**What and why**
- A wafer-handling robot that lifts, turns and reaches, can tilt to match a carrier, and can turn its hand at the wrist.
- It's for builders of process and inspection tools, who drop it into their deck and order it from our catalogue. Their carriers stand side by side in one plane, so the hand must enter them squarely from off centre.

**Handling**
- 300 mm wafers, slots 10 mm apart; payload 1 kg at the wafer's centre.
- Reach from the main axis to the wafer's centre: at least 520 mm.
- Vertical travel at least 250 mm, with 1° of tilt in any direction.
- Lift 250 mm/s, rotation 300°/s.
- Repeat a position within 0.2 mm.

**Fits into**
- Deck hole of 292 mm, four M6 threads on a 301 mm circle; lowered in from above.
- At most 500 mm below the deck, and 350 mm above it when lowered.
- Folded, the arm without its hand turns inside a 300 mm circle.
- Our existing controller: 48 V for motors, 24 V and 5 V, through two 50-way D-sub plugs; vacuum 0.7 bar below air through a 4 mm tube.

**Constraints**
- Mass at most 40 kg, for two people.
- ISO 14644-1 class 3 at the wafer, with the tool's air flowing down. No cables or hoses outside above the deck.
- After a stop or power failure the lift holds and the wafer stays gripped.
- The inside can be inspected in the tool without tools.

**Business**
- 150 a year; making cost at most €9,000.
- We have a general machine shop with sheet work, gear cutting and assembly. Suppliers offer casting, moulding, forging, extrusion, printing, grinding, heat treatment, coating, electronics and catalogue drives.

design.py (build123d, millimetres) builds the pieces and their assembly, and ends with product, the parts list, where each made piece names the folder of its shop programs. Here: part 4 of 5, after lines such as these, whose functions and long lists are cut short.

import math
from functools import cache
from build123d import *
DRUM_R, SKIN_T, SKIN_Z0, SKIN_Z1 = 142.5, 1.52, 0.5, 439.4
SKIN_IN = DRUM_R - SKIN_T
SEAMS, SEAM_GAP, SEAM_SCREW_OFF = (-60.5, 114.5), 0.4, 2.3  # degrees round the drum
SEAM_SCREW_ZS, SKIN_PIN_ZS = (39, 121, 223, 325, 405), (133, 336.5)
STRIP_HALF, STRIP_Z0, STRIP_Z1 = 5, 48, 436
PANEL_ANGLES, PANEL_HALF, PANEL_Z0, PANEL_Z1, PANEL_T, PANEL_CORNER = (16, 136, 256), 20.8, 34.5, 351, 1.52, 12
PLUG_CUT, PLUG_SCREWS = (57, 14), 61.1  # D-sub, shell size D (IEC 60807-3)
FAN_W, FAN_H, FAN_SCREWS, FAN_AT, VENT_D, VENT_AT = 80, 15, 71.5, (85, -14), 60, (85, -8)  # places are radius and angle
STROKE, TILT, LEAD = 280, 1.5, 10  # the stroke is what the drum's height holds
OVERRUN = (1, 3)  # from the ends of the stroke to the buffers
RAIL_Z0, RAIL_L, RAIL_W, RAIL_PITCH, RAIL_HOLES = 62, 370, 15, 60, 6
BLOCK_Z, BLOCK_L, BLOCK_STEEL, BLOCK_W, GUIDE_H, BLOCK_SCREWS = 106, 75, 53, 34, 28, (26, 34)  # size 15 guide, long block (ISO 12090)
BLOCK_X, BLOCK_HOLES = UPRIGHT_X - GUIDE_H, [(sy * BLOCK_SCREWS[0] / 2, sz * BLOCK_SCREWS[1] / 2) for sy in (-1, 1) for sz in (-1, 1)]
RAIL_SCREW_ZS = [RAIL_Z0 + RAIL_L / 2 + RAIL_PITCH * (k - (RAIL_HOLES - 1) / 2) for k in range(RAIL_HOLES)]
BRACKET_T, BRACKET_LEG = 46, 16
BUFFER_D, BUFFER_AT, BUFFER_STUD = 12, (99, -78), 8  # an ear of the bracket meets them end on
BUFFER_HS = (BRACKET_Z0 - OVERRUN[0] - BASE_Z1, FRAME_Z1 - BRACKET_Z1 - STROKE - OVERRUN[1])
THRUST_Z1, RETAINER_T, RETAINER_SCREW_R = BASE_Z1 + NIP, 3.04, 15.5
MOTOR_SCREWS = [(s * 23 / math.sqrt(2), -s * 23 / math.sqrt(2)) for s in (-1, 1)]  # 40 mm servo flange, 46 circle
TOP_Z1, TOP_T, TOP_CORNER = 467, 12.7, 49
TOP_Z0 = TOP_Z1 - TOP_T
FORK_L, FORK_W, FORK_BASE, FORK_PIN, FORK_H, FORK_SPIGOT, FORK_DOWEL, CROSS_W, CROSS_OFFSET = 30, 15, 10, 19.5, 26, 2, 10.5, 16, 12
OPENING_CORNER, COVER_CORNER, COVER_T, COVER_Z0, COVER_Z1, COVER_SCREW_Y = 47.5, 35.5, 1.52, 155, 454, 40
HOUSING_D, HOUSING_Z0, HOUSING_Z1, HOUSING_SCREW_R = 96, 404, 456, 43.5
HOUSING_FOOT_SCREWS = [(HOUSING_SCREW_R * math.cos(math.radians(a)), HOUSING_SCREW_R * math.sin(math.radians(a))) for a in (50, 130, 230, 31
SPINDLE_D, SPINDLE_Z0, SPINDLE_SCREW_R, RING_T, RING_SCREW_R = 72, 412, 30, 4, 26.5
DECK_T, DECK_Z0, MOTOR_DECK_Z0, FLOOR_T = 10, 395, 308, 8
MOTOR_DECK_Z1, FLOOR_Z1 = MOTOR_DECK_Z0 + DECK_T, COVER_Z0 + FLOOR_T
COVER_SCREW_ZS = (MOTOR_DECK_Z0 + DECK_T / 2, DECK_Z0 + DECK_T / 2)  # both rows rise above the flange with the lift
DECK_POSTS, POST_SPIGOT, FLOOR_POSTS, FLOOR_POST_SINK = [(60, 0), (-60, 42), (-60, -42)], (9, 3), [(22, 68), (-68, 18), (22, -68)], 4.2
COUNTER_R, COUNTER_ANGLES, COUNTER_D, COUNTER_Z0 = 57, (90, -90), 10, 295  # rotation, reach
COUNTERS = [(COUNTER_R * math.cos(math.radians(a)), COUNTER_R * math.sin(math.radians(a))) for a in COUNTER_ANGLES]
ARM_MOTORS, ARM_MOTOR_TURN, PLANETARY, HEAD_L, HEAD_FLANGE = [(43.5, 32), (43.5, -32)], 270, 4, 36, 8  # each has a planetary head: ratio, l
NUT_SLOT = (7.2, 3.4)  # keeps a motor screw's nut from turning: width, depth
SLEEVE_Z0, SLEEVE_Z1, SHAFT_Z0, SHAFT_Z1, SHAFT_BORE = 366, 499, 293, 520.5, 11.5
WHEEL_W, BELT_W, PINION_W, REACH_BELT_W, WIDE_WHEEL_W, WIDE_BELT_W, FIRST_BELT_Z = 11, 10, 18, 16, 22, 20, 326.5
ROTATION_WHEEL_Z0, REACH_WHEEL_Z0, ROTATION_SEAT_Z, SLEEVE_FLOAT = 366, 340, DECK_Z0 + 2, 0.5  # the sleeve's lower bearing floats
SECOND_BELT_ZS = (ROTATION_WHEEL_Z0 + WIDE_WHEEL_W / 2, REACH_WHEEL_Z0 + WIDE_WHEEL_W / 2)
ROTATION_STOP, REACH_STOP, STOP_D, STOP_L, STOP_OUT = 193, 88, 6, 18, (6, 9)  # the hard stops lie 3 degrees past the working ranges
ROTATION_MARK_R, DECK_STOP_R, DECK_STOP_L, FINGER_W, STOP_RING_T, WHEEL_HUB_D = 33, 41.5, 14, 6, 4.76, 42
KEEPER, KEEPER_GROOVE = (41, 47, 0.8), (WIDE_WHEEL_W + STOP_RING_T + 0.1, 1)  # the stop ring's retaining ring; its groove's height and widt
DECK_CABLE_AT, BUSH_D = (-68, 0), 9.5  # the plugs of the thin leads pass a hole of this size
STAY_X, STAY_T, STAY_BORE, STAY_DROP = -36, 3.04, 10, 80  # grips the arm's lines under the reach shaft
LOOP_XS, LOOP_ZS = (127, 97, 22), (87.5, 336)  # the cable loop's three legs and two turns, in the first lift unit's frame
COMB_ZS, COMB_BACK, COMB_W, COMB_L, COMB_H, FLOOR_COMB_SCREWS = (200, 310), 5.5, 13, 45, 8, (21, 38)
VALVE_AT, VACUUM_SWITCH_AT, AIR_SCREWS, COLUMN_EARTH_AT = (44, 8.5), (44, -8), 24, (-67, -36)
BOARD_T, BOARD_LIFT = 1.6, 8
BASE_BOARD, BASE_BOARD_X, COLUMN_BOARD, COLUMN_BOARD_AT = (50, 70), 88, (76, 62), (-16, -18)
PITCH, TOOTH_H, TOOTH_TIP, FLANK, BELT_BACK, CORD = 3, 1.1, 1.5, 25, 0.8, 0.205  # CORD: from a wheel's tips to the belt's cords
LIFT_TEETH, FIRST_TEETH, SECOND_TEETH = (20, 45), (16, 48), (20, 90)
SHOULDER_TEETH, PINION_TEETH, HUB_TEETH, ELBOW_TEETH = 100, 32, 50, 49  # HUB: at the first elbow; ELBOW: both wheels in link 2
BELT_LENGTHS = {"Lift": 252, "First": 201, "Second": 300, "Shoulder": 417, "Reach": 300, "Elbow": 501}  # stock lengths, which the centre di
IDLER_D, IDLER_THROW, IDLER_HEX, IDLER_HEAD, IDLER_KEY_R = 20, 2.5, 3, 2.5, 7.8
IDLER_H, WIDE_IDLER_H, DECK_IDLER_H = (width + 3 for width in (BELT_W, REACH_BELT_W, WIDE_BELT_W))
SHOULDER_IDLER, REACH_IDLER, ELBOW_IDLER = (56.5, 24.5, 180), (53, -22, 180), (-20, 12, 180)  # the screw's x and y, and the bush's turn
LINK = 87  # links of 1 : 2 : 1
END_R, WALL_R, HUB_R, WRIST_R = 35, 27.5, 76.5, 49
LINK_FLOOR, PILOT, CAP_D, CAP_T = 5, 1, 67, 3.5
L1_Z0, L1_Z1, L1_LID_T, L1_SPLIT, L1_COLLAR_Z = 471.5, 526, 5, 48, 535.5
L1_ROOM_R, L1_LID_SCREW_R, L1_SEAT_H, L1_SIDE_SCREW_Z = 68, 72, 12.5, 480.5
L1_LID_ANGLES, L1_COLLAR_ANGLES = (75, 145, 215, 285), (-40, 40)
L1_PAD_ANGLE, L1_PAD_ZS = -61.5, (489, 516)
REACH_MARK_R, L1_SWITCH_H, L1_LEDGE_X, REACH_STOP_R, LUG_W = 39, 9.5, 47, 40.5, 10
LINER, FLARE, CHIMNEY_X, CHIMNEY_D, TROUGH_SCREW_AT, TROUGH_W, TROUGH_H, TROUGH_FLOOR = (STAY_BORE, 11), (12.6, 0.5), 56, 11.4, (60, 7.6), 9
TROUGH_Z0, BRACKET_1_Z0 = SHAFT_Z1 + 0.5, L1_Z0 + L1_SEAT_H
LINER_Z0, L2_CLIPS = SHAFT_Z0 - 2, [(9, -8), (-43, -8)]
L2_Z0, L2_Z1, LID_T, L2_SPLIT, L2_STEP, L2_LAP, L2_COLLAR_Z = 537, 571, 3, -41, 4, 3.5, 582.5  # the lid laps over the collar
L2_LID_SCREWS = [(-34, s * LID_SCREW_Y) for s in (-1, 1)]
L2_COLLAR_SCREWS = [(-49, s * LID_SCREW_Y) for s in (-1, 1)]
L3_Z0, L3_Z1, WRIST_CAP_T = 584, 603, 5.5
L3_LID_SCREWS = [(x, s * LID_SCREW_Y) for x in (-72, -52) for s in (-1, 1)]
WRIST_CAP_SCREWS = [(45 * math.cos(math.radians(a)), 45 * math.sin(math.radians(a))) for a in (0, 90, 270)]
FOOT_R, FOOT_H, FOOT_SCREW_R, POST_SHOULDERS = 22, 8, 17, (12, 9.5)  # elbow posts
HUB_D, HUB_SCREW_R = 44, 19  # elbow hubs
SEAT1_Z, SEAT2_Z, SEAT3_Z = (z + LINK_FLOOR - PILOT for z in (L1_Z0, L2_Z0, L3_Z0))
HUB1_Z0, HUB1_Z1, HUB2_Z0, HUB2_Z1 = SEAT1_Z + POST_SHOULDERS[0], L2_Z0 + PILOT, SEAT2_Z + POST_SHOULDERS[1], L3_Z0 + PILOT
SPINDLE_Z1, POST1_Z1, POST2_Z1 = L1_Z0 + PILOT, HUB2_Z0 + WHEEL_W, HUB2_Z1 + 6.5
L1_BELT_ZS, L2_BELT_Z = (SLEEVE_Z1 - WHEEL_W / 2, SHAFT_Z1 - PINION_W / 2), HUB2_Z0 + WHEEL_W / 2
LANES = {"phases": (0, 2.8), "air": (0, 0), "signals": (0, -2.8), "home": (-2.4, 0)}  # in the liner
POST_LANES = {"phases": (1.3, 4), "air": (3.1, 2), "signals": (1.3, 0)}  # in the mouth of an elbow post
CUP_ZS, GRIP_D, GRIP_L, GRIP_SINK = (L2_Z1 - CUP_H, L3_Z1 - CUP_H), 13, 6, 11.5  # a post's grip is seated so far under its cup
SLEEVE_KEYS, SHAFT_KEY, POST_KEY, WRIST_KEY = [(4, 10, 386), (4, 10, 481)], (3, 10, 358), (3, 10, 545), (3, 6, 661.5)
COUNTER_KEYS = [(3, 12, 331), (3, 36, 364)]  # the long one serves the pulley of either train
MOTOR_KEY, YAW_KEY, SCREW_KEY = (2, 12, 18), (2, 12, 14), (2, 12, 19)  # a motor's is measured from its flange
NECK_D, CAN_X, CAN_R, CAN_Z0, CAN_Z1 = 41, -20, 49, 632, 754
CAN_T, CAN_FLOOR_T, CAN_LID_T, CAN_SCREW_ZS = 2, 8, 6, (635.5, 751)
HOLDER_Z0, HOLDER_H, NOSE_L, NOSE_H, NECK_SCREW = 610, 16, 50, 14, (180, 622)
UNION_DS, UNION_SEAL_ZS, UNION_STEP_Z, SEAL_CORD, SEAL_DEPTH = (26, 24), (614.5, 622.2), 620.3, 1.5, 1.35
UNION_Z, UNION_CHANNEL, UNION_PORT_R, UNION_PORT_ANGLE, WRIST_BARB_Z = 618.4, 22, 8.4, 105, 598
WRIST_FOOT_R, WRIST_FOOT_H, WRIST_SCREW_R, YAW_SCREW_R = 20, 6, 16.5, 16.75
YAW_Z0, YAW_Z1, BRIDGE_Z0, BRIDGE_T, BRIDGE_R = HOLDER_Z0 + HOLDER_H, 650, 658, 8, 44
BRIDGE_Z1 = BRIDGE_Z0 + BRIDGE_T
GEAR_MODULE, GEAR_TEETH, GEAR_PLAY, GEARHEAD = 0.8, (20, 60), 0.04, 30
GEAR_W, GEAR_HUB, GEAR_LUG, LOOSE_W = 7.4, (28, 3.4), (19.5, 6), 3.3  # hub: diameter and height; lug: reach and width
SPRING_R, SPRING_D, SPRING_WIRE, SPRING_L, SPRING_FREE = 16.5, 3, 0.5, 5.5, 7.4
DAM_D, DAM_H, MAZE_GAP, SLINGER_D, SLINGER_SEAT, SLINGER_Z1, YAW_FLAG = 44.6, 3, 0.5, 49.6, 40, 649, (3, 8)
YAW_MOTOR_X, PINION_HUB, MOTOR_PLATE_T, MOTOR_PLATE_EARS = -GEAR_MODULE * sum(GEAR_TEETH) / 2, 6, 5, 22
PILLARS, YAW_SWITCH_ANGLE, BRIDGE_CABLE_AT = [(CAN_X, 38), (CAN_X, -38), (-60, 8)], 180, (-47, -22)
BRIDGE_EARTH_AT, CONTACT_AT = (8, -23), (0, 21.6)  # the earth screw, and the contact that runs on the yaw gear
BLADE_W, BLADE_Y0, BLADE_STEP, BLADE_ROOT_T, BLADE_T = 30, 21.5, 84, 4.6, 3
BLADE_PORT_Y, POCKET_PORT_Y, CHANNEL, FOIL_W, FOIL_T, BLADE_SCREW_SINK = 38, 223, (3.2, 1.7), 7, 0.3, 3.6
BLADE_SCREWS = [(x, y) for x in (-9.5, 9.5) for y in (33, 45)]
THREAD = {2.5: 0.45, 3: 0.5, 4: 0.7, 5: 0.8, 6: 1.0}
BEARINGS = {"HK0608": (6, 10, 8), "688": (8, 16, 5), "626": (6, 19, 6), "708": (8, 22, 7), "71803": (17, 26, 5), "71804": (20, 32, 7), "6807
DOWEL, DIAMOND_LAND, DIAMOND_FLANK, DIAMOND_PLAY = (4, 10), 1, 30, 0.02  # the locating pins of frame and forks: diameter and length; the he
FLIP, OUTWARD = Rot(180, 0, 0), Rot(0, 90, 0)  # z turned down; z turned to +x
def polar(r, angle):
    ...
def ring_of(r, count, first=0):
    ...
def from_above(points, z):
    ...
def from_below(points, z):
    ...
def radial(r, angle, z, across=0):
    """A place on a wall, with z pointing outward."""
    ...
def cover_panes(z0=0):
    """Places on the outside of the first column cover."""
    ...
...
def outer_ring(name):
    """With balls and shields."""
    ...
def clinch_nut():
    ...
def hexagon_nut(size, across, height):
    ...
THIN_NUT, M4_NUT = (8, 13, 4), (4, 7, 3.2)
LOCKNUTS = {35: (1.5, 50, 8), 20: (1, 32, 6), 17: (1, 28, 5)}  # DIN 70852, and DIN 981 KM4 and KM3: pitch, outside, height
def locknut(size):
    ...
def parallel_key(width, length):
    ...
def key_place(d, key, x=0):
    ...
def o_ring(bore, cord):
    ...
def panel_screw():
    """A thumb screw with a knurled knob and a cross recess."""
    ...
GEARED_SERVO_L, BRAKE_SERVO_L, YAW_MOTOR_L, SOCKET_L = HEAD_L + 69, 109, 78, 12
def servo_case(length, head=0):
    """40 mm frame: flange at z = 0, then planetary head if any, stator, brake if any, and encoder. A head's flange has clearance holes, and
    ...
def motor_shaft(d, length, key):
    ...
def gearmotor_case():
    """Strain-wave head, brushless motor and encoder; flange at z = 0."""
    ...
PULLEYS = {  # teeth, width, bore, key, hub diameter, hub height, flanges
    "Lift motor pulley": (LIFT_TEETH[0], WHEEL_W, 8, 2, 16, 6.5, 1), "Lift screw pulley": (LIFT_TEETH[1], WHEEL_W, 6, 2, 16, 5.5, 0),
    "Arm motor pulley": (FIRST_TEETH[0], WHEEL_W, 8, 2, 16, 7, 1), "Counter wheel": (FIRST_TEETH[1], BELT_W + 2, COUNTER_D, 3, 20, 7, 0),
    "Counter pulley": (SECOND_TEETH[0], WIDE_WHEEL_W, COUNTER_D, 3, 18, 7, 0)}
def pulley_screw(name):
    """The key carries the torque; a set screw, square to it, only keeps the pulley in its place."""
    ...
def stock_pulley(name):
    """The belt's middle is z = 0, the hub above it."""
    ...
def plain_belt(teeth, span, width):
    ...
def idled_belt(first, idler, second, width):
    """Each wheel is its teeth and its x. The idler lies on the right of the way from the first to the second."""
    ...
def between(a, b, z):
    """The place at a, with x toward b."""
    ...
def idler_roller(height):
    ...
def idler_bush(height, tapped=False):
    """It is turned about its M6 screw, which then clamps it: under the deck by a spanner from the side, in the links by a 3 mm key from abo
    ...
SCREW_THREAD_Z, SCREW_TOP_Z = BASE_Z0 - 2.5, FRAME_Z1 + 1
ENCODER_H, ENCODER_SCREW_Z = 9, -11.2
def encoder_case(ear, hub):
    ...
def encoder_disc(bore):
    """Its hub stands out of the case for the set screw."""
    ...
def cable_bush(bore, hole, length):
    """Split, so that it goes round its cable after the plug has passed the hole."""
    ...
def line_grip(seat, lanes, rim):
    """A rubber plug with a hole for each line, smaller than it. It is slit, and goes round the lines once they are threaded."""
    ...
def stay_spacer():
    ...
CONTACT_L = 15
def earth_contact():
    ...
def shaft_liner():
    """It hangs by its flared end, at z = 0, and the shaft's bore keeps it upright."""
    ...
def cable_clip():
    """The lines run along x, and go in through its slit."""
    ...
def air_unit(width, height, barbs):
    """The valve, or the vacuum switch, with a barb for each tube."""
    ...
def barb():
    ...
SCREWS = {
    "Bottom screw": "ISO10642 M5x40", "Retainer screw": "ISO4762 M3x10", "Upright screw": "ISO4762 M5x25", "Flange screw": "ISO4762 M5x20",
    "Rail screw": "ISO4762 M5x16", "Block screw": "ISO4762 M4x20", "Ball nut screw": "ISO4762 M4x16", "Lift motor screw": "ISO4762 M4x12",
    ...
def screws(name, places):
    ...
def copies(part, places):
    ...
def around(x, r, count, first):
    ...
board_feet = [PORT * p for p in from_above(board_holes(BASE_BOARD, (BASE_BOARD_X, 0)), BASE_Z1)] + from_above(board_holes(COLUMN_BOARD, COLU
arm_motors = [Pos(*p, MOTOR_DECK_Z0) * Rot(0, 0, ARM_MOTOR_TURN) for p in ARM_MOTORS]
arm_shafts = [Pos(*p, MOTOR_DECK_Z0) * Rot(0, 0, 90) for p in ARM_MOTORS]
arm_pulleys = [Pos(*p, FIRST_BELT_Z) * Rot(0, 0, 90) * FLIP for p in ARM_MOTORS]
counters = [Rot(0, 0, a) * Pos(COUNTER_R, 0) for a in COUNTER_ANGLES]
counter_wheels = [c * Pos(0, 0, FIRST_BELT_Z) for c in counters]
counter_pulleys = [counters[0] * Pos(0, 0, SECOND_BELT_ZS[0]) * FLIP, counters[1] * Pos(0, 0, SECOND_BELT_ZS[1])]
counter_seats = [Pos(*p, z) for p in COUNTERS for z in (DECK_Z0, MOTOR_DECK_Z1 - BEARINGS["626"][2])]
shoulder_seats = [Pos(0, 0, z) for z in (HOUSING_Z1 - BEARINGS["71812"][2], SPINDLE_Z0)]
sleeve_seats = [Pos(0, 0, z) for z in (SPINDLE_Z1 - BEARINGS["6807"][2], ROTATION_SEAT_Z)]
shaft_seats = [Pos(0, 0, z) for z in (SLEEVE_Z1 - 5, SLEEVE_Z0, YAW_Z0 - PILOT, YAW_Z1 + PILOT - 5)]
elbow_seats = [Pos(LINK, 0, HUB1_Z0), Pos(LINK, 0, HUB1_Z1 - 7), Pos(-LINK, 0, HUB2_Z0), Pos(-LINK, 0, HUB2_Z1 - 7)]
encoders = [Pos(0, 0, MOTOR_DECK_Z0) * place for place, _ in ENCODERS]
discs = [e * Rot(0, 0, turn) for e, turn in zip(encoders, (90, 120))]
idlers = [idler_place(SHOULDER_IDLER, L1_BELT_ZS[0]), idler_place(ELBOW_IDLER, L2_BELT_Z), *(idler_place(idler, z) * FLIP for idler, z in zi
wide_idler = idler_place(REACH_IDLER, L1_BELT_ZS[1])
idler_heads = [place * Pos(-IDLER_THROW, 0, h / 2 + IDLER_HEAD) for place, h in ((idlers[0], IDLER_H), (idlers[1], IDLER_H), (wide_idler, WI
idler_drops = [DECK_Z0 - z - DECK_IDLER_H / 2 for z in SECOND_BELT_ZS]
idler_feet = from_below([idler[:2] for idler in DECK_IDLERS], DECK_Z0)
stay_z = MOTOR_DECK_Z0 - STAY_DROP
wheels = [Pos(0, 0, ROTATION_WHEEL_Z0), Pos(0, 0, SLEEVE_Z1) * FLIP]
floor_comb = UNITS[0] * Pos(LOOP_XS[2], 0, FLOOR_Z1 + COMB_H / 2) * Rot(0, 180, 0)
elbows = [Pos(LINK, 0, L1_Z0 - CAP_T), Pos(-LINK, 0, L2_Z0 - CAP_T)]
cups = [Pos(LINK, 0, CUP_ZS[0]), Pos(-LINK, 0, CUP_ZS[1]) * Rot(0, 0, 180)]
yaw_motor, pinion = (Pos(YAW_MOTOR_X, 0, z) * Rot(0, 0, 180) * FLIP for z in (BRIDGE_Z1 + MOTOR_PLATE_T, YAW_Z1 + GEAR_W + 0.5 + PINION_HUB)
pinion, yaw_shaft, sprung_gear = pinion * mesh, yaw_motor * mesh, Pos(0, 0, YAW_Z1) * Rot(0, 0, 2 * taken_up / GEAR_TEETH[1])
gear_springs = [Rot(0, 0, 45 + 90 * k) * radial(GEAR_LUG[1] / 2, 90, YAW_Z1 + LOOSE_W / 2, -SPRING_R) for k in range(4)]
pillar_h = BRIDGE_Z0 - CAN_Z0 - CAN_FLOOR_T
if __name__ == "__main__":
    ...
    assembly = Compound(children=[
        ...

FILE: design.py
        Pos(*COLUMN_BOARD_AT, FLOOR_Z1 + BOARD_LIFT) * make_column_board(),  # Column board-1
        *screws("Board screw", [p * Pos(0, 0, BOARD_LIFT + BOARD_T) for p in board_feet]),  # Board screw
        *copies(make_cable_comb(), [UNITS[0] * Pos(LOOP_XS[0], 0, z) for z in COMB_ZS]),  # Cable comb
        *screws("Comb screw", [UNITS[0] * radial(UPRIGHT_SIDE + COMB_L, 90, z, COMB_BACK - LOOP_XS[0]) for z in COMB_ZS]),  # Comb screw
        floor_comb * make_floor_comb(),  # Floor comb-1
        *screws("Floor comb screw", [floor_comb * Pos(-COMB_BACK, y, -COMB_H / 2) * FLIP for y in FLOOR_COMB_SCREWS]),  # Floor comb screw
        # Skins
        Pos(0, 0, SKIN_Z0) * make_side_skin(),  # Side skin-1
        Pos(0, 0, SKIN_Z0) * make_port_skin(),  # Port skin-1
        *copies(make_lap_strip(), [Rot(0, 0, a) * Pos(0, 0, STRIP_Z0) for a in SEAMS]),  # Lap strip
        *copies(clinch_nut(), [p * FLIP for p in panel_screws(SKIN_IN) + [radial(SKIN_IN - SKIN_T, a - SEAM_SCREW_OFF, z) for a in SEAMS for z in SEAM_SCREW_ZS[1:]]]),  # Clinch nut
        *screws("Seam screw", [radial(DRUM_R, a - SEAM_SCREW_OFF, z) for a in SEAMS for z in SEAM_SCREW_ZS]),  # Seam screw
        *copies(make_access_panel(), [Rot(0, 0, a) * Pos(0, 0, PANEL_Z0) for a in PANEL_ANGLES]),  # Access panel
        *copies(panel_screw(), panel_screws(DRUM_R + PANEL_T)),  # Panel screw
        # Column
        Pos(0, 0, TOP_Z0) * make_top_plate(),  # Top plate-1
        Pos(0, 0, HOUSING_Z0) * make_shoulder_housing(),  # Shoulder housing-1
        *screws("Housing screw", from_above(ring_of(HOUSING_SCREW_R, 6, 30), TOP_Z1 - 4.5) + from_below(HOUSING_FOOT_SCREWS, DECK_Z0)),  # Housing screw
        *copies(inner_ring("71812"), shoulder_seats),  # Shoulder bearing inner
        *copies(outer_ring("71812"), shoulder_seats),  # Shoulder bearing outer
        Pos(0, 0, SPINDLE_Z0) * make_shoulder_spindle(),  # Shoulder spindle-1
        Pos(0, 0, SPINDLE_Z0) * make_spindle_spacer(),  # Spindle spacer-1
        Pos(0, 0, SPINDLE_Z0 - RING_T) * make_spindle_ring(),  # Spindle ring-1
        *screws("Ring screw", from_below(ring_of(RING_SCREW_R, 4, 45), SPINDLE_Z0 - RING_T)),  # Ring screw
        Pos(0, 0, DECK_Z0) * make_bearing_deck(),  # Bearing deck-1
        Pos(0, 0, MOTOR_DECK_Z0) * make_motor_deck(),  # Motor deck-1
        *copies(make_deck_post(), from_above(DECK_POSTS, MOTOR_DECK_Z1)),  # Deck post
        *screws("Post screw", from_above(DECK_POSTS, DECK_Z0 + DECK_T) + from_below(DECK_POSTS, MOTOR_DECK_Z0)),  # Post screw
        Pos(0, 0, SLEEVE_Z0) * make_rotation_sleeve(),  # Rotation sleeve-1
        *copies(inner_ring("6807"), sleeve_seats),  # Sleeve bearing inner
        *copies(outer_ring("6807"), sleeve_seats),  # Sleeve bearing outer
        *copies(parallel_key(4, 10), [key_place(35, key) for key in SLEEVE_KEYS]),  # Sleeve key
        wheels[0] * make_rotation_wheel(),  # Rotation wheel-1
        wheels[1] * make_shoulder_wheel(),  # Shoulder wheel-1
        wheels[1] * Pos(-REACH_MARK_R, 0, WHEEL_W + FLAG_OUT - 10) * dowel(4, 10),  # Home flag-1
        *copies(dowel(STOP_D, STOP_L), [w * Pos(x, 0, width + out - STOP_L) for w, x, width, out in zip(wheels, (-ROTATION_MARK_R, REACH_STOP_R), (WIDE_WHEEL_W, WHEEL_W), STOP_OUT)]),  # Stop pin
        *copies(dowel(STOP_D, DECK_STOP_L), from_below(DECK_STOPS, HOUSING_Z0 - 0.5)),  # Deck stop
        wheels[0] * Pos(0, 0, WIDE_WHEEL_W) * make_stop_ring(),  # Stop ring-1
        wheels[0] * Pos(0, 0, sum(KEEPER_GROOVE) - KEEPER[2]) * retaining_ring(*KEEPER),  # Retaining ring-1
        *copies(locknut(35), [w * Pos(0, 0, LOCKNUTS[35][2]) * FLIP for w in wheels]),  # Sleeve nut
        Pos(0, 0, SHAFT_Z0) * make_reach_shaft(),  # Reach shaft-1
        Pos(0, 0, SLEEVE_Z0) * make_shaft_spacer(),  # Shaft spacer-1
        *copies(inner_ring("71803"), shaft_seats),  # Shaft bearing inner
        *copies(outer_ring("71803"), shaft_seats),  # Shaft bearing outer
        *copies(parallel_key(3, 10), [key_place(17, SHAFT_KEY), key_place(20, POST_KEY, LINK)]),  # Wheel key
        Pos(0, 0, REACH_WHEEL_Z0) * make_reach_wheel(),  # Reach wheel-1
        *copies(locknut(17), [Pos(0, 0, SHAFT_NUT_Z) * FLIP, Pos(0, 0, BRIDGE_Z1)]),  # Shaft nut
        *copies(make_countershaft(), [c * Pos(0, 0, COUNTER_Z0) for c in counters]),  # Countershaft
        *copies(parallel_key(*COUNTER_KEYS[0][:2]), [c * key_place(COUNTER_D, COUNTER_KEYS[0]) for c in counters]),  # Counter key
        *copies(parallel_key(*COUNTER_KEYS[1][:2]), [c * key_place(COUNTER_D, COUNTER_KEYS[1]) for c in counters]),  # Long counter key
        *copies(inner_ring("626"), counter_seats),  # Counter bearing inner
        *copies(outer_ring("626"), counter_seats),  # Counter bearing outer
        *copies(stock_pulley("Counter wheel"), counter_wheels),  # Counter wheel
        *copies(stock_pulley("Counter pulley"), counter_pulleys),  # Counter pulley
        *copies(servo_case(GEARED_SERVO_L, HEAD_L), arm_motors),  # Arm motor
        *copies(motor_shaft(8, 25, MOTOR_KEY), arm_shafts),  # Arm motor shaft
        *screws("Arm motor screw", from_below(ARM_MOTOR_HOLES, MOTOR_DECK_Z0 - HEAD_FLANGE)),  # Arm motor screw
        *copies(hexagon_nut(*M4_NUT), from_above(ARM_MOTOR_HOLES, MOTOR_DECK_Z1 - NUT_SLOT[1])),  # Arm motor nut
        *copies(stock_pulley("Arm motor pulley"), arm_pulleys),  # Arm motor pulley
        *copies(plain_belt(FIRST_TEETH, math.dist(ARM_MOTORS[0], COUNTERS[0]), BELT_W), [between(m, c, FIRST_BELT_Z) for m, c in zip(ARM_MOTORS, COUNTERS)]),  # First belt
        *copies(idled_belt((SECOND_TEETH[1], 0), DECK_IDLER, (SECOND_TEETH[0], COUNTER_R), WIDE_BELT_W), [between((0, 0), c, z) * side for c, z, side in zip(COUNTERS, SECOND_BELT_ZS, (Pos(), FLIP))]),  # Second belt
        *copies(idler_bush(DECK_IDLER_H, tapped=True), idlers[2:]),  # Deck idler bush
        *copies(idler_roller(DECK_IDLER_H), idlers[2:]),  # Deck idler roller
        idler_feet[0] * tube(6.2, 18, idler_drops[0]),  # Short idler spacer-1
        idler_feet[1] * tube(6.2, 18, idler_drops[1]),  # Long idler spacer-1
        *screws("Idler screw", [idler_feet[0] * FLIP * Pos(0, 0, DECK_T)]),  # Idler screw
        *screws("Long idler screw", [idler_feet[1] * FLIP * Pos(0, 0, DECK_T)]),  # Long idler screw
        encoders[0] * encoder_case(ENCODERS[0][1], 21),  # Reach encoder-1
        discs[0] * encoder_disc(15),  # Reach encoder disc-1
        encoders[1] * encoder_case(ENCODERS[1][1], 12),  # Rotation encoder-1
        discs[1] * encoder_disc(6),  # Rotation encoder disc-1
        *screws("Encoder screw", [e * Pos(s * ear, 0, -3) * FLIP for e, (_, ear) in zip(encoders, ENCODERS) for s in (-1, 1)]),  # Encoder screw
        *copies(cable_bush(2.5, BUSH_D, 8), [Pos(*DECK_CABLE_AT, MOTOR_DECK_Z1), Pos(*BRIDGE_CABLE_AT, BRIDGE_Z1)]),  # Cable bush
        Pos(STAY_X, 0, MOTOR_DECK_Z0) * FLIP * stay_spacer(),  # Stay spacer-1
        Pos(0, 0, stay_z - STAY_T) * make_harness_stay(),  # Harness stay-1
        *screws("Stay screw", from_below([(STAY_X, 0)], stay_z - STAY_T)),  # Stay screw
        *copies(line_grip(STAY_BORE, LANES, rim=True), [Pos(0, 0, stay_z) * Rot(0, 0, 180), Pos(0, 0, LINER_Z0) * FLIP]),  # Stay bush
        *copies(make_floor_post(), from_above(FLOOR_POSTS, FLOOR_Z1)),  # Floor post
        *screws("Floor post screw", from_above(FLOOR_POSTS, MOTOR_DECK_Z1 - FLOOR_POST_SINK) + from_below(FLOOR_POSTS, COVER_Z0)),  # Floor post screw
        *copies(make_column_cover(), [Rot(0, 0, a) * Pos(0, 0, COVER_Z0) for a in (0, 120, 240)]),  # Column cover
        *copies(make_column_pane(), [Rot(0, 0, a) * place for a in (0, 120, 240) for place in cover_panes()]),  # Column pane
        Pos(0, 0, COVER_Z0) * make_column_floor(),  # Column floor-1
        *screws("Cover screw", [p for z in COVER_SCREW_ZS for p in cover_screws(COVER_CORNER, z)]),  # Cover screw
        Pos(*VALVE_AT, FLOOR_Z1) * air_unit(16, 24, (3, 2.1)),  # Vacuum valve-1
        *screws("Valve screw", from_above(AIR_HOLES[:2], FLOOR_Z1 + 24)),  # Valve screw
        Pos(*VACUUM_SWITCH_AT, FLOOR_Z1) * air_unit(12, 14, (2.1, 2.1)),  # Vacuum switch-1
        *screws("Vacuum switch screw", from_above(AIR_HOLES[2:], FLOOR_Z1 + 14)),  # Vacuum switch screw
        # Arm
        Pos(0, 0, L1_Z0) * make_link_1(),  # Link 1-1
        *screws("Spindle screw", from_above(ring_of(SPINDLE_SCREW_R, 6, 30), L1_Z0 + LINK_FLOOR)),  # Spindle screw
        Pos(LINK, 0, SEAT1_Z) * make_elbow_post_1(),  # Elbow post 1-1
        Pos(-LINK, 0, SEAT2_Z) * Rot(0, 0, 180) * make_elbow_post_2(),  # Elbow post 2-1
        *copies(make_elbow_cap(), elbows),  # Elbow cap
        *screws("Cap screw", [e * p for e in elbows for p in from_below(ring_of(FOOT_SCREW_R, 4, 45), 0)]),  # Cap screw
        *screws("Foot screw", [Pos(LINK, 0) * radial(END_R - 3, a, L1_SIDE_SCREW_Z) for a in (90, 270)]),  # Foot screw
        Pos(LINK, 0, HUB1_Z0) * make_elbow_hub_1(),  # Elbow hub 1-1
        Pos(-LINK, 0, HUB2_Z0) * make_elbow_hub_2(),  # Elbow hub 2-1
        Pos(LINK, 0, HUB1_Z0) * make_elbow_spacer_1(),  # Elbow spacer 1-1
        Pos(-LINK, 0, HUB2_Z0) * make_elbow_spacer_2(),  # Elbow spacer 2-1
        *copies(inner_ring("71804"), elbow_seats),  # Elbow bearing inner
        *copies(outer_ring("71804"), elbow_seats),  # Elbow bearing outer
        *screws("Hub screw", from_above(around(LINK, HUB_SCREW_R, 6, 30), L2_Z0 + LINK_FLOOR) + from_above(around(-LINK, HUB_SCREW_R, 6, 30), L3_Z0 + LINK_FLOOR)),  # Hub screw
        Pos(LINK, 0, POST1_Z1) * FLIP * make_post_wheel(),  # Post wheel-1
        *copies(locknut(20), [Pos(LINK, 0, POST1_Z1 - 6), Pos(-LINK, 0, HUB2_Z1)]),  # Elbow nut
        Pos(0, 0, BRACKET_1_Z0) * make_idler_bracket_1(),  # Idler bracket 1-1
        Pos(0, 0, TROUGH_Z0) * make_cable_trough(),  # Cable trough-1
        *screws("Trough screw", [Pos(*TROUGH_SCREW_AT, TROUGH_Z0 + TROUGH_H)]),  # Trough screw
        Pos(0, 0, TROUGH_Z0 + TROUGH_FLOOR) * shaft_liner(),  # Shaft liner-1
        *copies(cable_clip(), from_above(L2_CLIPS, L2_Z0 + LINK_FLOOR)),  # Cable clip
        *copies(make_coil_cup(), cups),  # Coil cup
        *copies(line_grip(GRIP_D, POST_LANES, rim=False), [p * Pos(0, 0, GRIP_L - GRIP_SINK) for p in cups]),  # Post grip
        Pos(0, 0, L2_Z0 + LINK_FLOOR) * make_idler_bracket_2(),  # Idler bracket 2-1
        *screws("Pad screw", [radial(HUB_R, L1_PAD_ANGLE, z) for z in L1_PAD_ZS]),  # Pad screw
        *copies(idler_bush(IDLER_H), idlers[:2]),  # Idler bush
        *copies(idler_roller(IDLER_H), idlers[:2]),  # Idler roller
        wide_idler * idler_bush(WIDE_IDLER_H),  # Wide idler bush-1
        wide_idler * idler_roller(WIDE_IDLER_H),  # Wide idler roller-1
        *screws("Shoulder idler screw", idler_heads[:1]),  # Shoulder idler screw
        *screws("Elbow idler screw", idler_heads[1:2]),  # Elbow idler screw
        *screws("Reach idler screw", idler_heads[2:]),  # Reach idler screw
        Pos(0, 0, L1_BELT_ZS[0]) * idled_belt((HUB_TEETH, LINK), SHOULDER_IDLER, (SHOULDER_TEETH, 0), BELT_W),  # Shoulder belt-1
        Pos(0, 0, L1_BELT_ZS[1]) * idled_belt((PINION_TEETH, 0), REACH_IDLER, (HUB_TEETH, LINK), REACH_BELT_W),  # Reach belt-1
        Pos(0, 0, L2_BELT_Z) * idled_belt((ELBOW_TEETH, LINK), ELBOW_IDLER, (ELBOW_TEETH, -LINK), BELT_W),  # Elbow belt-1
        Pos(0, 0, L1_Z1) * make_link_1_lid(),  # Link 1 lid-1
        Pos(0, 0, L1_Z1) * make_link_1_pane(),  # Link 1 pane-1
        Pos(0, 0, L1_Z1) * make_link_1_collar(),  # Link 1 collar-1
        Pos(0, 0, L2_Z0) * make_link_2(),  # Link 2-1
        *screws("Side screw", link_2_side_screws()),  # Side screw
        Pos(0, 0, L2_Z1) * make_link_2_lid(),  # Link 2 lid-1
        Pos(0, 0, L2_Z1) * make_link_2_pane(),  # Link 2 pane-1
        Pos(0, 0, L2_Z1 - L2_STEP) * make_link_2_collar(),  # Link 2 collar-1
        Pos(0, 0, L3_Z0) * make_link_3(),  # Link 3-1
        Pos(0, 0, L3_Z1) * make_link_3_lid(),  # Link 3 lid-1
        Pos(0, 0, L3_Z1) * make_link_3_pane(),  # Link 3 pane-1
        Pos(0, 0, L3_Z1) * make_wrist_cap(),  # Wrist cap-1
        *screws("Lid screw", from_above([polar(L1_LID_SCREW_R, a) for a in L1_LID_ANGLES + L1_COLLAR_ANGLES], L1_Z1 + L1_LID_T)
                + from_above(WRIST_CAP_SCREWS, L3_Z1 + WRIST_CAP_T)),  # Lid screw
        *screws("Collar screw", from_above(L2_COLLAR_SCREWS, L2_Z1 + LID_T)),  # Collar screw
        *screws("Thin lid screw", from_above(L2_LID_SCREWS, L2_Z1 + LID_T) + from_above(L3_LID_SCREWS, L3_Z1 + LID_T)),  # Thin lid screw
        # Wrist
        Pos(0, 0, SEAT3_Z) * make_wrist_post(),  # Wrist post-1
        *screws("Wrist post screw", from_below(ring_of(WRIST_SCREW_R, 4, 45), L3_Z0)),  # Wrist post screw
        radial(UNION_DS[0] / 2 - 0.1, UNION_PORT_ANGLE, WRIST_BARB_Z) * barb(),  # Barb-1
        *screws("Air plug", from_below([polar(UNION_PORT_R, UNION_PORT_ANGLE)], SEAT3_Z + 0.2) + [radial(NOSE_L - 0.2, 90, UNION_Z)]),  # Air plug
        Pos(0, 0, UNION_SEAL_ZS[0]) * o_ring(SEAL_FLOORS[0], SEAL_CORD),  # Rotary seal-1
        Pos(0, 0, UNION_SEAL_ZS[1]) * o_ring(SEAL_FLOORS[1], SEAL_CORD),  # Upper rotary seal-1
        Pos(0, 0, HOLDER_Z0) * make_tool_holder(),  # Tool holder-1
        *screws("Neck screw", [radial(NECK_D / 2, *NECK_SCREW)]),  # Neck screw
        Pos(0, BLADE_PORT_Y, HOLDER_Z0 + BLADE_ROOT_T + 0.4) * o_ring(4, 1),  # Blade seal-1
        Pos(0, 0, HOLDER_Z0) * make_blade(),  # Blade-1
        Pos(0, CHANNEL_Y, HOLDER_Z0) * make_channel_foil(),  # Channel foil-1
        *screws("Blade screw", from_above(BLADE_SCREWS, HOLDER_Z0 + NOSE_H - BLADE_SCREW_SINK)),  # Blade screw
        Pos(0, 0, YAW_Z0) * make_yaw_shaft(),  # Yaw shaft-1
        Pos(0, 0, SLINGER_Z0) * make_yaw_slinger(),  # Yaw slinger-1
        radial(YAW_FLAG_R, YAW_SWITCH_ANGLE, YAW_FLAG_Z) * dowel(*YAW_FLAG),  # Yaw flag-1
        Pos(0, 0, YAW_Z0 - PILOT) * make_yaw_spacer(),  # Yaw spacer-1
        sprung_gear * make_sprung_gear(),  # Sprung gear-1
        *copies(tube(SPRING_D - 2 * SPRING_WIRE, SPRING_D, SPRING_L), gear_springs),  # Gear spring
        Pos(0, 0, YAW_Z1) * make_yaw_gear(),  # Yaw gear-1
        *screws("Yaw screw", from_above(ring_of(YAW_SCREW_R, 4, 45), YAW_Z1 + GEAR_W)),  # Yaw screw
        Pos(0, 0, YAW_Z1 + PILOT) * make_wrist_spacer(),  # Wrist spacer-1
        key_place(17, WRIST_KEY) * parallel_key(*WRIST_KEY[:2]),  # Bridge key-1
        Pos(0, 0, BRIDGE_Z0) * make_wrist_bridge(),  # Wrist bridge-1
        Pos(*CONTACT_AT, YAW_Z1 + GEAR_W) * earth_contact(),  # Earth contact-1

        Pos(YAW_MOTOR_X, 0, BRIDGE_Z1) * make_yaw_motor_plate(),  # Yaw motor plate-1
        *screws("Motor plate screw", [Pos(YAW_MOTOR_X, 0) * p for p in from_above(MOTOR_PLATE_SCREWS, BRIDGE_Z1 + MOTOR_PLATE_T)]),  # Motor plate screw
        yaw_motor * gearmotor_case(),  # Yaw motor-1
        yaw_shaft * motor_shaft(6, 21, YAW_KEY),  # Yaw motor shaft-1
        *screws("Yaw motor screw", [Pos(YAW_MOTOR_X, 0) * p for p in from_below(YAW_MOTOR_SCREWS, BRIDGE_Z1)]),  # Yaw motor screw
        pinion * make_yaw_pinion(),  # Yaw pinion-1
        Pos(CAN_X, 0, CAN_Z0) * make_can_floor(),  # Can floor-1
        *copies(tube(3.2, 7, pillar_h), from_above(PILLARS[:2], CAN_Z0 + CAN_FLOOR_T)),  # Pillar
        Pos(*PILLARS[2], CAN_Z0 + CAN_FLOOR_T) * tube(3, 7, pillar_h),  # Tapped pillar-1
        *screws("Can floor screw", from_below(PILLARS[2:], CAN_Z0)),  # Can floor screw
        *screws("Short pillar screw", from_above(PILLARS[2:], BRIDGE_Z1)),  # Short pillar screw
        *screws("Pillar screw", from_above(PILLARS[:2], BRIDGE_Z1)),  # Pillar screw
        Pos(CAN_X, 0, CAN_Z0) * make_wrist_can(),  # Wrist can-1
        Pos(CAN_X, 0, CAN_Z0) * make_wrist_pane(),  # Wrist pane-1
        Pos(CAN_X, 0, CAN_Z1 - CAN_LID_T) * make_can_lid(),  # Can lid-1
        *screws("Can screw", [Pos(CAN_X, 0) * radial(CAN_R, a, z) for z in CAN_SCREW_ZS for a in (0, 90, 180, 270)]),  # Can screw
    ])

    # ============================================================ the product
    def n(piece, *numbers):
        return [f"{piece}-{k}" for k in numbers or (1,)]

    def row(piece, count, group=1):
        """The copies of the first, second or third like group."""
        return n(piece, *range(count * (group - 1) + 1, count * group + 1))

    def ones(*pieces):
        return [f"{piece}-1" for piece in pieces]

    def made(material, finish, *names):
        return {name: {"folder": name.lower().replace(" ", "_"), "material": material, "finish": finish} for name in names}

    def bought(name, grams, finish="steel", material="steel", threads=()):
        return {"bought": name, "grams": grams, "finish": finish, "material": material, **({"threads": list(threads)} if threads else {})}

    def thread(d, start, end, male=False, pitch=None):
        return {"male": male, "d": d, "pitch": pitch or THREAD[d], "from": list(start), "to": list(end)}

    def bearing(piece, name, grams=None):
        return {f"{piece} {ring}": bought(name, round(grams * share), "bright steel") if grams else {"bought": name} for ring, share in (("inner", 0.35), ("outer", 0.65))}

    def pulley(name, grams):
        teeth, _, bore, _, hub, *_ = PULLEYS[name]
        z = pulley_screw(name).position.Z
        return bought(f"timing pulley AT{PITCH}, {teeth} teeth, zero-backlash gap, bore {bore} with keyway", grams, "aluminium", "aluminium", [thread(3, (0, hub / 2, z), (0, bore / 2, z))])

    def encoder(piece, bits, bore, grams):
        name, screw_hole = f"absolute kit encoder 5 V, {bits} bits, RS-485, bore {bore}", thread(3, (bore / 2 + 3, 0, ENCODER_SCREW_Z), (bore / 2, 0, ENCODER_SCREW_Z))
        return {piece: bought(name, grams[0], "black plastic", "plastic"), f"{piece} disc": bought(name, grams[1], "aluminium", "aluminium", [screw_hole])}

    def timing_belt(name, width, grams):
        return {f"{name} belt": bought(f"timing belt {width} AT{PITCH}/{BELT_LENGTHS[name]}, polyurethane on steel cords, high-power grade", grams, "black rubber", "rubber")}

    def matched(name):
        return f"sealed angular contact ball bearing {name}, {'x'.join(map(str, BEARINGS[name]))}, matched back to back with light preload"

    def key(width, length, *_):
        return bought(f"parallel key DIN 6885 A {width}x{width}x{length}", round(width * width * length * 0.0075, 1))

    def nut(size, standard, grams):
        pitch, _, height = LOCKNUTS[size]
        return bought(f"slotted locknut {standard} M{size}x{pitch}", grams, "blackened steel", threads=[thread(size, (0, 0, 0), (0, 0, height), pitch=pitch)])

    ALU, SHEET, STAINLESS, BLACK, SATIN = "aluminium 6061-T6", "aluminium 5052-H32", "stainless steel 303", "#26272a anodised aluminium", "#1f1e1d paint"
    ABSOLUTE = "battery-less multi-turn absolute encoder (RS-485)"
    SERVO = f"AC servo motor 48 V 100 W, 0.32 N m at 3000 rpm, 5000 rpm top, with {ABSOLUTE}"
    LIFT_MOTOR = f"{SERVO} and 24 V power-off brake of 0.32 N m, 40 mm flange tapped M4, keyed shaft"
    ARM_MOTOR = f"{SERVO}, medium inertia (0.077 kg cm2), and {PLANETARY}:1 low-backlash planetary head, 40 mm flange with clearance holes, keyed shaft"
    YAW_MOTOR = f"brushless servo actuator 24 V 30 W, 6000 rpm, 32 mm, with backlash-free {GEARHEAD}:1 strain-wave head and {ABSOLUTE}"
    BALL_SCREW, GUIDE = f"ball screw 12x{LEAD} with preloaded flanged nut, ends machined", f"linear guide size 15, long preloaded block, rail {RAIL_L} tapped from below"
    IDLER, WIDE_IDLER, DECK_IDLER_UNIT = (f"flanged idler {IDLER_D} mm for a {width} mm belt, on a needle bearing and eccentric bush, {hole} M6"
                                          for width, hole in ((BELT_W, "with key sockets, countersunk"), (REACH_BELT_W, "with key sockets, countersunk"), (WIDE_BELT_W, "with hexagon, tapped")))
    DIAMOND_PIN = f"diamond locating pin {DOWEL[0]}x{DOWEL[1]}, hardened, press-fit shank m6, head {DOWEL[0] - DIAMOND_PLAY:g}"
    buffer_thread = [thread(6, (0, 0, 0), (0, 0, -BUFFER_STUD), True)]
    flange_threads = [thread(4, (x, y, 0), (x, y, -10)) for x, y in MOTOR_SCREWS]
    plug_threads = [thread(3, (s * PLUG_SCREWS / 2, 0, 0), (s * PLUG_SCREWS / 2, 0, -3)) for s in (-1, 1)]

    pieces = {
        **made(ALU, BLACK, "Flange", "Top plate", "Link 1", "Link 1 lid", "Link 1 collar", "Link 2", "Link 2 lid", "Link 2 collar", "Link 3", "Link 3 lid", "Wrist cap",
               "Tool holder", "Yaw shaft", "Yaw slinger", "Can floor", "Can lid", "Base plate", "Column floor"),
        **made(ALU, "#1c1d22 gloss anodised aluminium", "Wrist can"),
        **made("stainless steel 304", "#1b1b1d matt paint", "Blade", "Channel foil"),
        **made("stainless steel 420", "stainless steel", "Yaw pinion"),
        **made(ALU, "aluminium", "Foot spacer", "Upright", "Lift bracket", "Shoulder housing", "Bearing deck", "Motor deck", "Deck post", "Floor post", "Connector post",
               "Idler bracket 1", "Idler bracket 2", "Wrist bridge", "Yaw motor plate"),
        **made(ALU, "#b9babc anodised aluminium", "Rotation wheel", "Reach wheel", "Shoulder wheel", "Post wheel", "Elbow hub 1", "Elbow hub 2"),
        **made(SHEET, SATIN, "Side skin", "Port skin", "Lap strip", "Access panel", "Column cover"),
        **made(SHEET, "aluminium", "Bottom plate", "Connector plate"),
        **made(STAINLESS, "stainless steel", "Lift rod", "Gimbal fork", "Gimbal block", "Shoulder spindle", "Spindle ring", "Countershaft", "Rotation sleeve", "Reach shaft", "Elbow post 1",
               "Elbow post 2", "Wrist post", "Wrist spacer"),
        **made(STAINLESS, "polished stainless steel", "Elbow cap"),
        **made("stainless steel 304", "stainless steel", "Bearing retainer", "Stop ring", "Harness stay", "Spindle spacer", "Shaft spacer", "Elbow spacer 1", "Elbow spacer 2", "Yaw spacer"),
        **made("phosphor bronze", "bronze", "Yaw gear", "Sprung gear"),
        **made("acetal (POM)", "white plastic", "Cable comb", "Floor comb", "Cable trough", "Coil cup"),
        **made("polycarbonate (PC)", "#cfd8dc plastic", "Column pane", "Link 1 pane", "Link 2 pane", "Link 3 pane", "Wrist pane"),
        **made("FR4", "green", "Base board", "Column board"),
        **{name: {"bought": size, "finish": "blackened steel" if name in ("Neck screw", "Can floor screw") else "stainless steel"} for name, size in SCREWS.items()},
        "Frame dowel": {"bought": f"ISO2338 {DOWEL[0]}x{DOWEL[1]}"}, "Datum pin": {"bought": f"ISO2338 4x{BRACKET_LEG + 4}"}, "Thin nut": {"bought": "ISO4035 M8x1"}, "Clinch nut": {"bought": "CLINCH M3"},
        "Home flag": {"bought": "ISO2338 4x10"}, "Yaw flag": {"bought": f"ISO2338 {YAW_FLAG[0]}x{YAW_FLAG[1]}"}, "Gimbal washer": {"bought": "DIN137 M6"}, "Motor washer": {"bought": "ISO7089 M4"},
        **{piece: bought(DIAMOND_PIN, 0.8, "bright steel", "stainless steel") for piece in ("Frame diamond pin", "Fork dowel")},
        "Stop pin": {"bought": f"ISO2338 {STOP_D}x{STOP_L}"}, "Deck stop": {"bought": f"ISO2338 {STOP_D}x{DECK_STOP_L}"},
        **{piece: {"bought": f"ORING {floor:g}x{SEAL_CORD}", "material": "rubber FKM"} for piece, floor in zip(("Rotary seal", "Upper rotary seal"), SEAL_FLOORS)},
        "Blade seal": {"bought": "ORING 4x1", "material": "rubber FKM"}, "Arm motor nut": {"bought": "ISO4032 M4"}, "Earth nut": {"bought": "ISO4032 M4"},
        "Gimbal pin": bought(f"hardened and ground dowel pin DIN 6325 (ISO 8734) 6 m6 x {FORK_L}, 60 HRC", 6.6, "bright steel", "bearing steel 100Cr6"),
        **{piece: bought(f"serrated ring terminal M{size}, tinned", grams, "zinc steel", "copper") for piece, size, grams in (("Earth lug", 4, 1), ("Bond lug", 3, 0.5))},
        "Earth contact": bought(f"spring-loaded earthing contact M4x{CONTACT_L - 1} with silver-graphite tip, 1 N at 1 mm", 1.3, "brass", "brass", [thread(4, (0, 0, CONTACT_L), (0, 0, 1), True)]),
        "Retaining ring": bought(f"single-turn retaining ring, light duty, for a {WHEEL_HUB_D} mm shaft", 2.5, material="spring steel") | {"flexible": True},
        "Gear spring": bought(f"compression spring {SPRING_WIRE}x{SPRING_D}, free length {SPRING_FREE}, 6.6 N/mm", 0.1, material="spring steel"),
        **bearing("Gimbal bearing", "drawn-cup needle bearing HK0608, 6x10x8", 3),
        **bearing("Thrust bearing", matched("708"), 12), **bearing("Top bearing", "BEARING 688"), **bearing("Counter bearing", "BEARING 626"),
        **bearing("Shoulder bearing", matched("71812"), 104), **bearing("Sleeve bearing", "ball bearing 6807, 35x47x7", 29),
        **bearing("Shaft bearing", matched("71803"), 8), **bearing("Elbow bearing", matched("71804"), 18),
        "Sleeve nut": nut(35, "DIN 70852", 55), "Elbow nut": nut(20, "KM4", 19), "Shaft nut": nut(17, "KM3", 13),
        "Sleeve key": key(*SLEEVE_KEYS[0]), "Wheel key": key(*SHAFT_KEY), "Bridge key": key(*WRIST_KEY), "Pulley key": key(*MOTOR_KEY), "Counter key": key(*COUNTER_KEYS[0]), "Long counter key": key(*COUNTER_KEYS[1]),
        "Guide rail": bought(GUIDE, 535, "bright steel", threads=[thread(5, (0, 0, z - RAIL_Z0), (-8, 0, z - RAIL_Z0)) for z in RAIL_SCREW_ZS]),
        "Guide block": bought(GUIDE, 240, "bright steel", threads=[thread(4, (-GUIDE_H, y, z), (5 - GUIDE_H, y, z)) for y, z in BLOCK_HOLES]),
        "Ball screw": bought(BALL_SCREW, 330, "bright steel", threads=[thread(8, (0, 0, SCREW_THREAD_Z - THRUST_Z1), (0, 0, -13), True, 1)]), "Ball nut": bought(BALL_SCREW, 150, "bright steel"),
        **{piece: bought(f"stop bolt {BUFFER_D}x{height:g} with M6 stud and urethane cap", round(0.85 * height), threads=buffer_thread) for piece, height in zip(("Buffer", "Top buffer"), BUFFER_HS)},
        "Fan": bought(f"axial fan {FAN_W}x{FAN_W}x{FAN_H}, 24 V 2.4 W, 20 l/s, corners tapped M4", 60, "black plastic", "plastic", [thread(4, (x, y, 0), (x, y, FAN_H)) for x, y in FAN_HOLES]),
        "Lift motor": bought(LIFT_MOTOR, 630, "black paint", "aluminium", flange_threads), "Lift motor shaft": bought(LIFT_MOTOR, 17),
        "Arm motor": bought(ARM_MOTOR, 700, "black paint", "aluminium"), "Arm motor shaft": bought(ARM_MOTOR, 17),
        "Yaw motor": bought(YAW_MOTOR, 310, threads=[thread(3, (x, y, 0), (x, y, -5)) for x, y in YAW_MOTOR_SCREWS]), "Yaw motor shaft": bought(YAW_MOTOR, 9),
        **{name: pulley(name, grams) for name, grams in zip(PULLEYS, (11, 42, 8, 52, 13))},
        **timing_belt("Lift", BELT_W, 6), **timing_belt("First", BELT_W, 5), **timing_belt("Second", WIDE_BELT_W, 15),
        **timing_belt("Shoulder", BELT_W, 11), **timing_belt("Reach", REACH_BELT_W, 12), **timing_belt("Elbow", BELT_W, 13),
        "Idler bush": bought(IDLER, 17), "Idler roller": bought(IDLER, 17), "Wide idler bush": bought(WIDE_IDLER, 22), "Wide idler roller": bought(WIDE_IDLER, 26),
        "Deck idler bush": bought(DECK_IDLER_UNIT, 26, threads=[thread(6, (-IDLER_THROW, 0, -DECK_IDLER_H / 2), (-IDLER_THROW, 0, DECK_IDLER_H / 2 + IDLER_HEX))]),
        "Deck idler roller": bought(DECK_IDLER_UNIT, 31),
        **{piece: bought(f"spacer 18x6.2x{drop:g}", round(0.6 * drop), "aluminium", "aluminium") for piece, drop in zip(("Short idler spacer", "Long idler spacer"), idler_drops)},
        **encoder("Reach encoder", 17, 15, (26, 6)), **encoder("Rotation encoder", 14, 6, (9, 3)),
        "Cable bush": bought(f"split rubber grommet sleeve for a {BUSH_D} mm hole", 0.6, "black rubber", "rubber"),
        **{piece: bought(f"slit multi-hole cable grip for a {hole} mm bore, blank, punched for its lines", 0.7, "black rubber", "rubber") for piece, hole in (("Stay bush", STAY_BORE), ("Post grip", GRIP_D))},
        "Stay spacer": bought(f"hexagon standoff M4x{STAY_DROP}, male and female", 12, "aluminium", "aluminium", [thread(4, (0, 0, 0), (0, 0, -8), True), thread(4, (0, 0, STAY_DROP), (0, 0, STAY_DROP - 10))]),
        "Shaft liner": bought(f"nylon tube {LINER[1]}x{LINER[0]}, cut to length, one end flared", 4.5, "white plastic", "PA6"),
        "Cable clip": bought("self-adhesive cable clip 9x4.6", 0.5, "white plastic", "PA6"),
        **{piece: bought(f"inductive proximity sensor 24 V NPN, 6x6x25, 1.6 mm on steel, {face} sensing", 4, "orange plastic", "plastic")
           for piece, face in (("Home switch", "side"), ("Rotation switch", "end"), ("Yaw switch", "end"))},
        "Vacuum valve": bought("3/2 solenoid vacuum valve 24 V 1 W, normally open, with a check valve in its supply port", 35, "grey plastic", "plastic"),
        "Vacuum switch": bought("in-line vacuum sensor 24 V, adjustable", 12, "blue plastic", "plastic"),
        "Signal plug": bought("D-sub connector, 50 sockets", 22, "zinc steel", threads=plug_threads), "Power plug": bought("D-sub connector, 50 pins, 5 A each", 22, "zinc steel", threads=plug_threads),
        "Jack post": bought("D-sub jack post M3", 0.7, "zinc steel", "brass", [thread(3, (0, 0, 0), (0, 0, -5), True), thread(3, (0, 0, 4.4), (0, 0, 0.8))]),
        "Dust cap": bought("D-sub dust cap, shell size D", 3, "#1a9c8c plastic", "LDPE"),
        "Vacuum inlet": bought("push-in bulkhead union for 4 mm tube, M8x1", 8, "white plastic", "acetal (POM)", [thread(8, (0, 0, 0), (0, 0, -14), True, 1)]),
        "Barb": bought("hose barb M3 for 2.5 mm tube", 0.5, "brass", "brass", [thread(3, (0, 0, 0), (0, 0, -3), True)]),
        "Panel screw": bought("knurled thumb screw M3x6", 5, "stainless steel", "stainless steel", [thread(3, (0, 0, 0), (0, 0, -6), True)]),
        "Board spacer": bought("spacer 6x3.2x8", 0.2, "white plastic", "PA6"), "Pillar": bought(f"spacer 7x3.2x{pillar_h}", 1.5, "aluminium", "aluminium"),
        "Tapped pillar": bought(f"threaded spacer 7x{pillar_h}, M3", 1.6, "aluminium", "aluminium", [thread(3, (0, 0, 0), (0, 0, pillar_h))]),
    }

    LIFTS, TRAINS = (1, 2, 3), {1: "rotation", 2: "reach"}
    bodies = {"frame": ["Base plate-1"]}
    for k in LIFTS:
        bodies[f"lift rotor {k}"] = [f"Lift motor shaft-{k}", f"Lift motor pulley-{k}", f"Pulley key-{k}", f"Set screw-{k}"]
        bodies[f"screw {k}"] = [f"Ball screw-{k}", *row("Thrust bearing inner", 2, k), f"Top bearing inner-{k}", f"Thin nut-{k}", f"Lift screw pulley-{k}", f"Pulley key-{5 + k}", f"Set screw-{3 + k}"]
        bodies[f"carriage {k}"] = [*(f"{p}-{k}" for p in ("Guide block", "Lift bracket", "Ball nut", "Lift rod", "Gimbal fork", "Fork screw", "Fork dowel", "Gimbal pin")),
                                   *row("Block screw", 4, k), *row("Datum pin", 2, k), *row("Ball nut screw", 4, k), *row("Rod screw", 3, k), *row("Gimbal bearing inner", 2, 2 * k - 1)]
        bodies[f"gimbal {k}"] = [f"Gimbal block-{k}", *row("Gimbal bearing outer", 4, k)]
    bodies["carriage 1"] += ["Gimbal washer-1"]
    IDLER_LINKS = {1: "link 1", 2: "link 2", 3: "column", 4: "column"}
    bodies |= {f"idler {k}": [roller] for k, roller in zip(IDLER_LINKS, row("Idler roller", 2) + row("Deck idler roller", 2))} | {"wide idler": ["Wide idler roller-1"], "stop ring": ["Stop ring-1"]}
    for k, train in TRAINS.items():
        bodies[f"{train} rotor"] = [f"Arm motor shaft-{k}", f"Arm motor pulley-{k}", f"Pulley key-{3 + k}", f"Set screw-{6 + k}"]
        bodies[f"{train} countershaft"] = [*(f"{p}-{k}" for p in ("Countershaft", "Counter wheel", "Counter pulley", "Counter key", "Long counter key")), *row("Counter bearing inner", 2, k), *n("Set screw", 8 + k, 10 + k)]
    bodies["rotation countershaft"] += ["Rotation encoder disc-1", "Set screw-15"]
    bodies |= {
        "column": [*ones("Top plate", "Shoulder housing", "Bearing deck", "Motor deck", "Column floor", "Column board", "Floor comb", "Reach encoder", "Rotation encoder", "Vacuum valve", "Vacuum switch"),
                   *row("Gimbal fork", 3, 2), *row("Fork screw", 3, 2), *row("Gimbal pin", 3, 2), *row("Housing screw", 10), *row("Shoulder bearing outer", 2), "Sleeve bearing outer-2",
                   *row("Deck post", 3), *row("Post screw", 6), *row("Counter bearing outer", 4), *row("Arm motor", 2), *row("Arm motor screw", 4), *row("First belt", 2), *row("Second belt", 2),
                   *row("Encoder screw", 4), *row("Cover screw", 12), *row("Valve screw", 2), *row("Vacuum switch screw", 2), *row("Board spacer", 4, 2), *row("Board screw", 4, 2),
                   *row("Column cover", 3), *row("Column pane", 6), *row("Floor comb screw", 2), *n("Gimbal washer", 2, 3), *row("Arm motor nut", 4), "Earth lug-2", "Earth screw-1", *row("Deck idler bush", 2),
                   *row("Fork dowel", 3, 2), *n("Gimbal bearing inner", 3, 4, 7, 8, 11, 12), *row("Deck stop", 2), *row("Floor post", 3), *row("Floor post screw", 6), "Switch screw-4",
                   *ones("Short idler spacer", "Long idler spacer", "Idler screw", "Long idler screw", "Cable bush", "Rotation switch", "Harness stay", "Stay spacer", "Stay screw", "Stay bush")],
        "sleeve": [*ones("Rotation sleeve", "Rotation wheel", "Retaining ring", "Shoulder wheel", "Home flag"), *row("Sleeve bearing inner", 2), *row("Sleeve key", 2), *row("Sleeve nut", 2), *row("Shaft bearing outer", 2), *row("Stop pin", 2)],
        "reach shaft": [*ones("Reach shaft", "Shaft spacer", "Reach wheel", "Wheel key", "Shaft nut", "Reach encoder disc"), *row("Shaft bearing inner", 2), "Set screw-14"],
        "link 1": [*ones("Link 1", "Link 1 lid", "Link 1 pane", "Link 1 collar", "Shoulder spindle", "Spindle ring", "Sleeve bearing outer", "Elbow post 1", "Elbow cap", "Post wheel", "Elbow nut", "Idler bracket 1",
                         "Shoulder belt", "Reach belt", "Spindle spacer", "Elbow spacer 1", "Idler bush", "Wide idler bush", "Shoulder idler screw", "Reach idler screw", "Cable trough", "Trough screw", "Shaft liner"),
                   *row("Shoulder bearing inner", 2), *row("Ring screw", 4), *row("Spindle screw", 6), *row("Cap screw", 4), *row("Foot screw", 2),
                   *row("Elbow bearing inner", 2), "Wheel key-2", *row("Pad screw", 2), *row("Lid screw", 6), "Home switch-4", "Switch screw-5", "Stay bush-2", *ones("Post grip", "Bond lug", "Bond screw")],
        "link 2": [*ones("Link 2", "Link 2 lid", "Link 2 pane", "Link 2 collar", "Elbow hub 1", "Elbow post 2", "Idler bracket 2", "Elbow belt", "Elbow spacer 2", "Elbow idler screw"),
                   *row("Elbow bearing outer", 2), *row("Hub screw", 6), "Elbow cap-2",
                   *row("Cap screw", 4, 2), *row("Elbow bearing inner", 2, 2), "Elbow nut-2", "Idler bush-2", *row("Side screw", 6), *row("Collar screw", 2), *row("Thin lid screw", 2), *row("Cable clip", 2),
                   "Coil cup-1", "Post grip-2", "Bond lug-2", "Bond screw-2"],
        "link 3": [*ones("Link 3", "Link 3 lid", "Link 3 pane", "Wrist pane", "Wrist cap", "Elbow hub 2", "Wrist post", "Barb", "Air plug", "Wrist spacer", "Bridge key", "Wrist bridge", "Yaw motor", "Can floor", "Wrist can", "Can lid"),
                   *row("Elbow bearing outer", 2, 2), *row("Hub screw", 6, 2), *n("Lid screw", 7, 8, 9), *n("Thin lid screw", 3, 4, 5, 6), *row("Wrist post screw", 4),
                   "Coil cup-2", "Bond lug-3", "Bond screw-3", "Earth contact-1", "Earth nut-3",
                   *row("Shaft bearing inner", 2, 2), "Shaft nut-2", *row("Yaw motor screw", 4), *row("Pillar", 2), *row("Pillar screw", 2), *row("Can screw", 8), "Switch screw-6", "Cable bush-2",
                   *ones("Yaw switch", "Yaw spacer", "Yaw motor plate", "Rotary seal", "Upper rotary seal", "Tapped pillar", "Can floor screw", "Short pillar screw"), *row("Motor plate screw", 2)],
        "yaw rotor": ["Yaw motor shaft-1", "Yaw pinion-1", "Pulley key-9", "Set screw-13"],
        "hand": [*ones("Tool holder", "Neck screw", "Blade", "Blade seal", "Channel foil", "Yaw shaft", "Yaw slinger", "Yaw flag", "Yaw gear", "Sprung gear"), "Air plug-2", *row("Gear spring", 4),
                 *row("Blade screw", 4), *row("Yaw screw", 4), *row("Shaft bearing outer", 2, 2)],
    }

    X, Y, Z, DOWN = (1, 0, 0), (0, 1, 0), (0, 0, 1), (0, 0, -1)

    def spot(place):
        return [round(v, 3) for v in place.position]

    def hinge(name, on, moves, at, axis=Z, swing=None, **more):
        return {"name": name, "type": "hinge", "on": on, "moves": moves, "at": list(at), "axis": axis, **({"range": [-swing, swing]} if swing else {}), **more}

    SLIDES, LEVEL, TRAVEL = {1: "lift", 2: "lift 2", 3: "lift 3"}, {"pitch": 0, "roll": 0}, [-OVERRUN[0], STROKE + OVERRUN[1]]
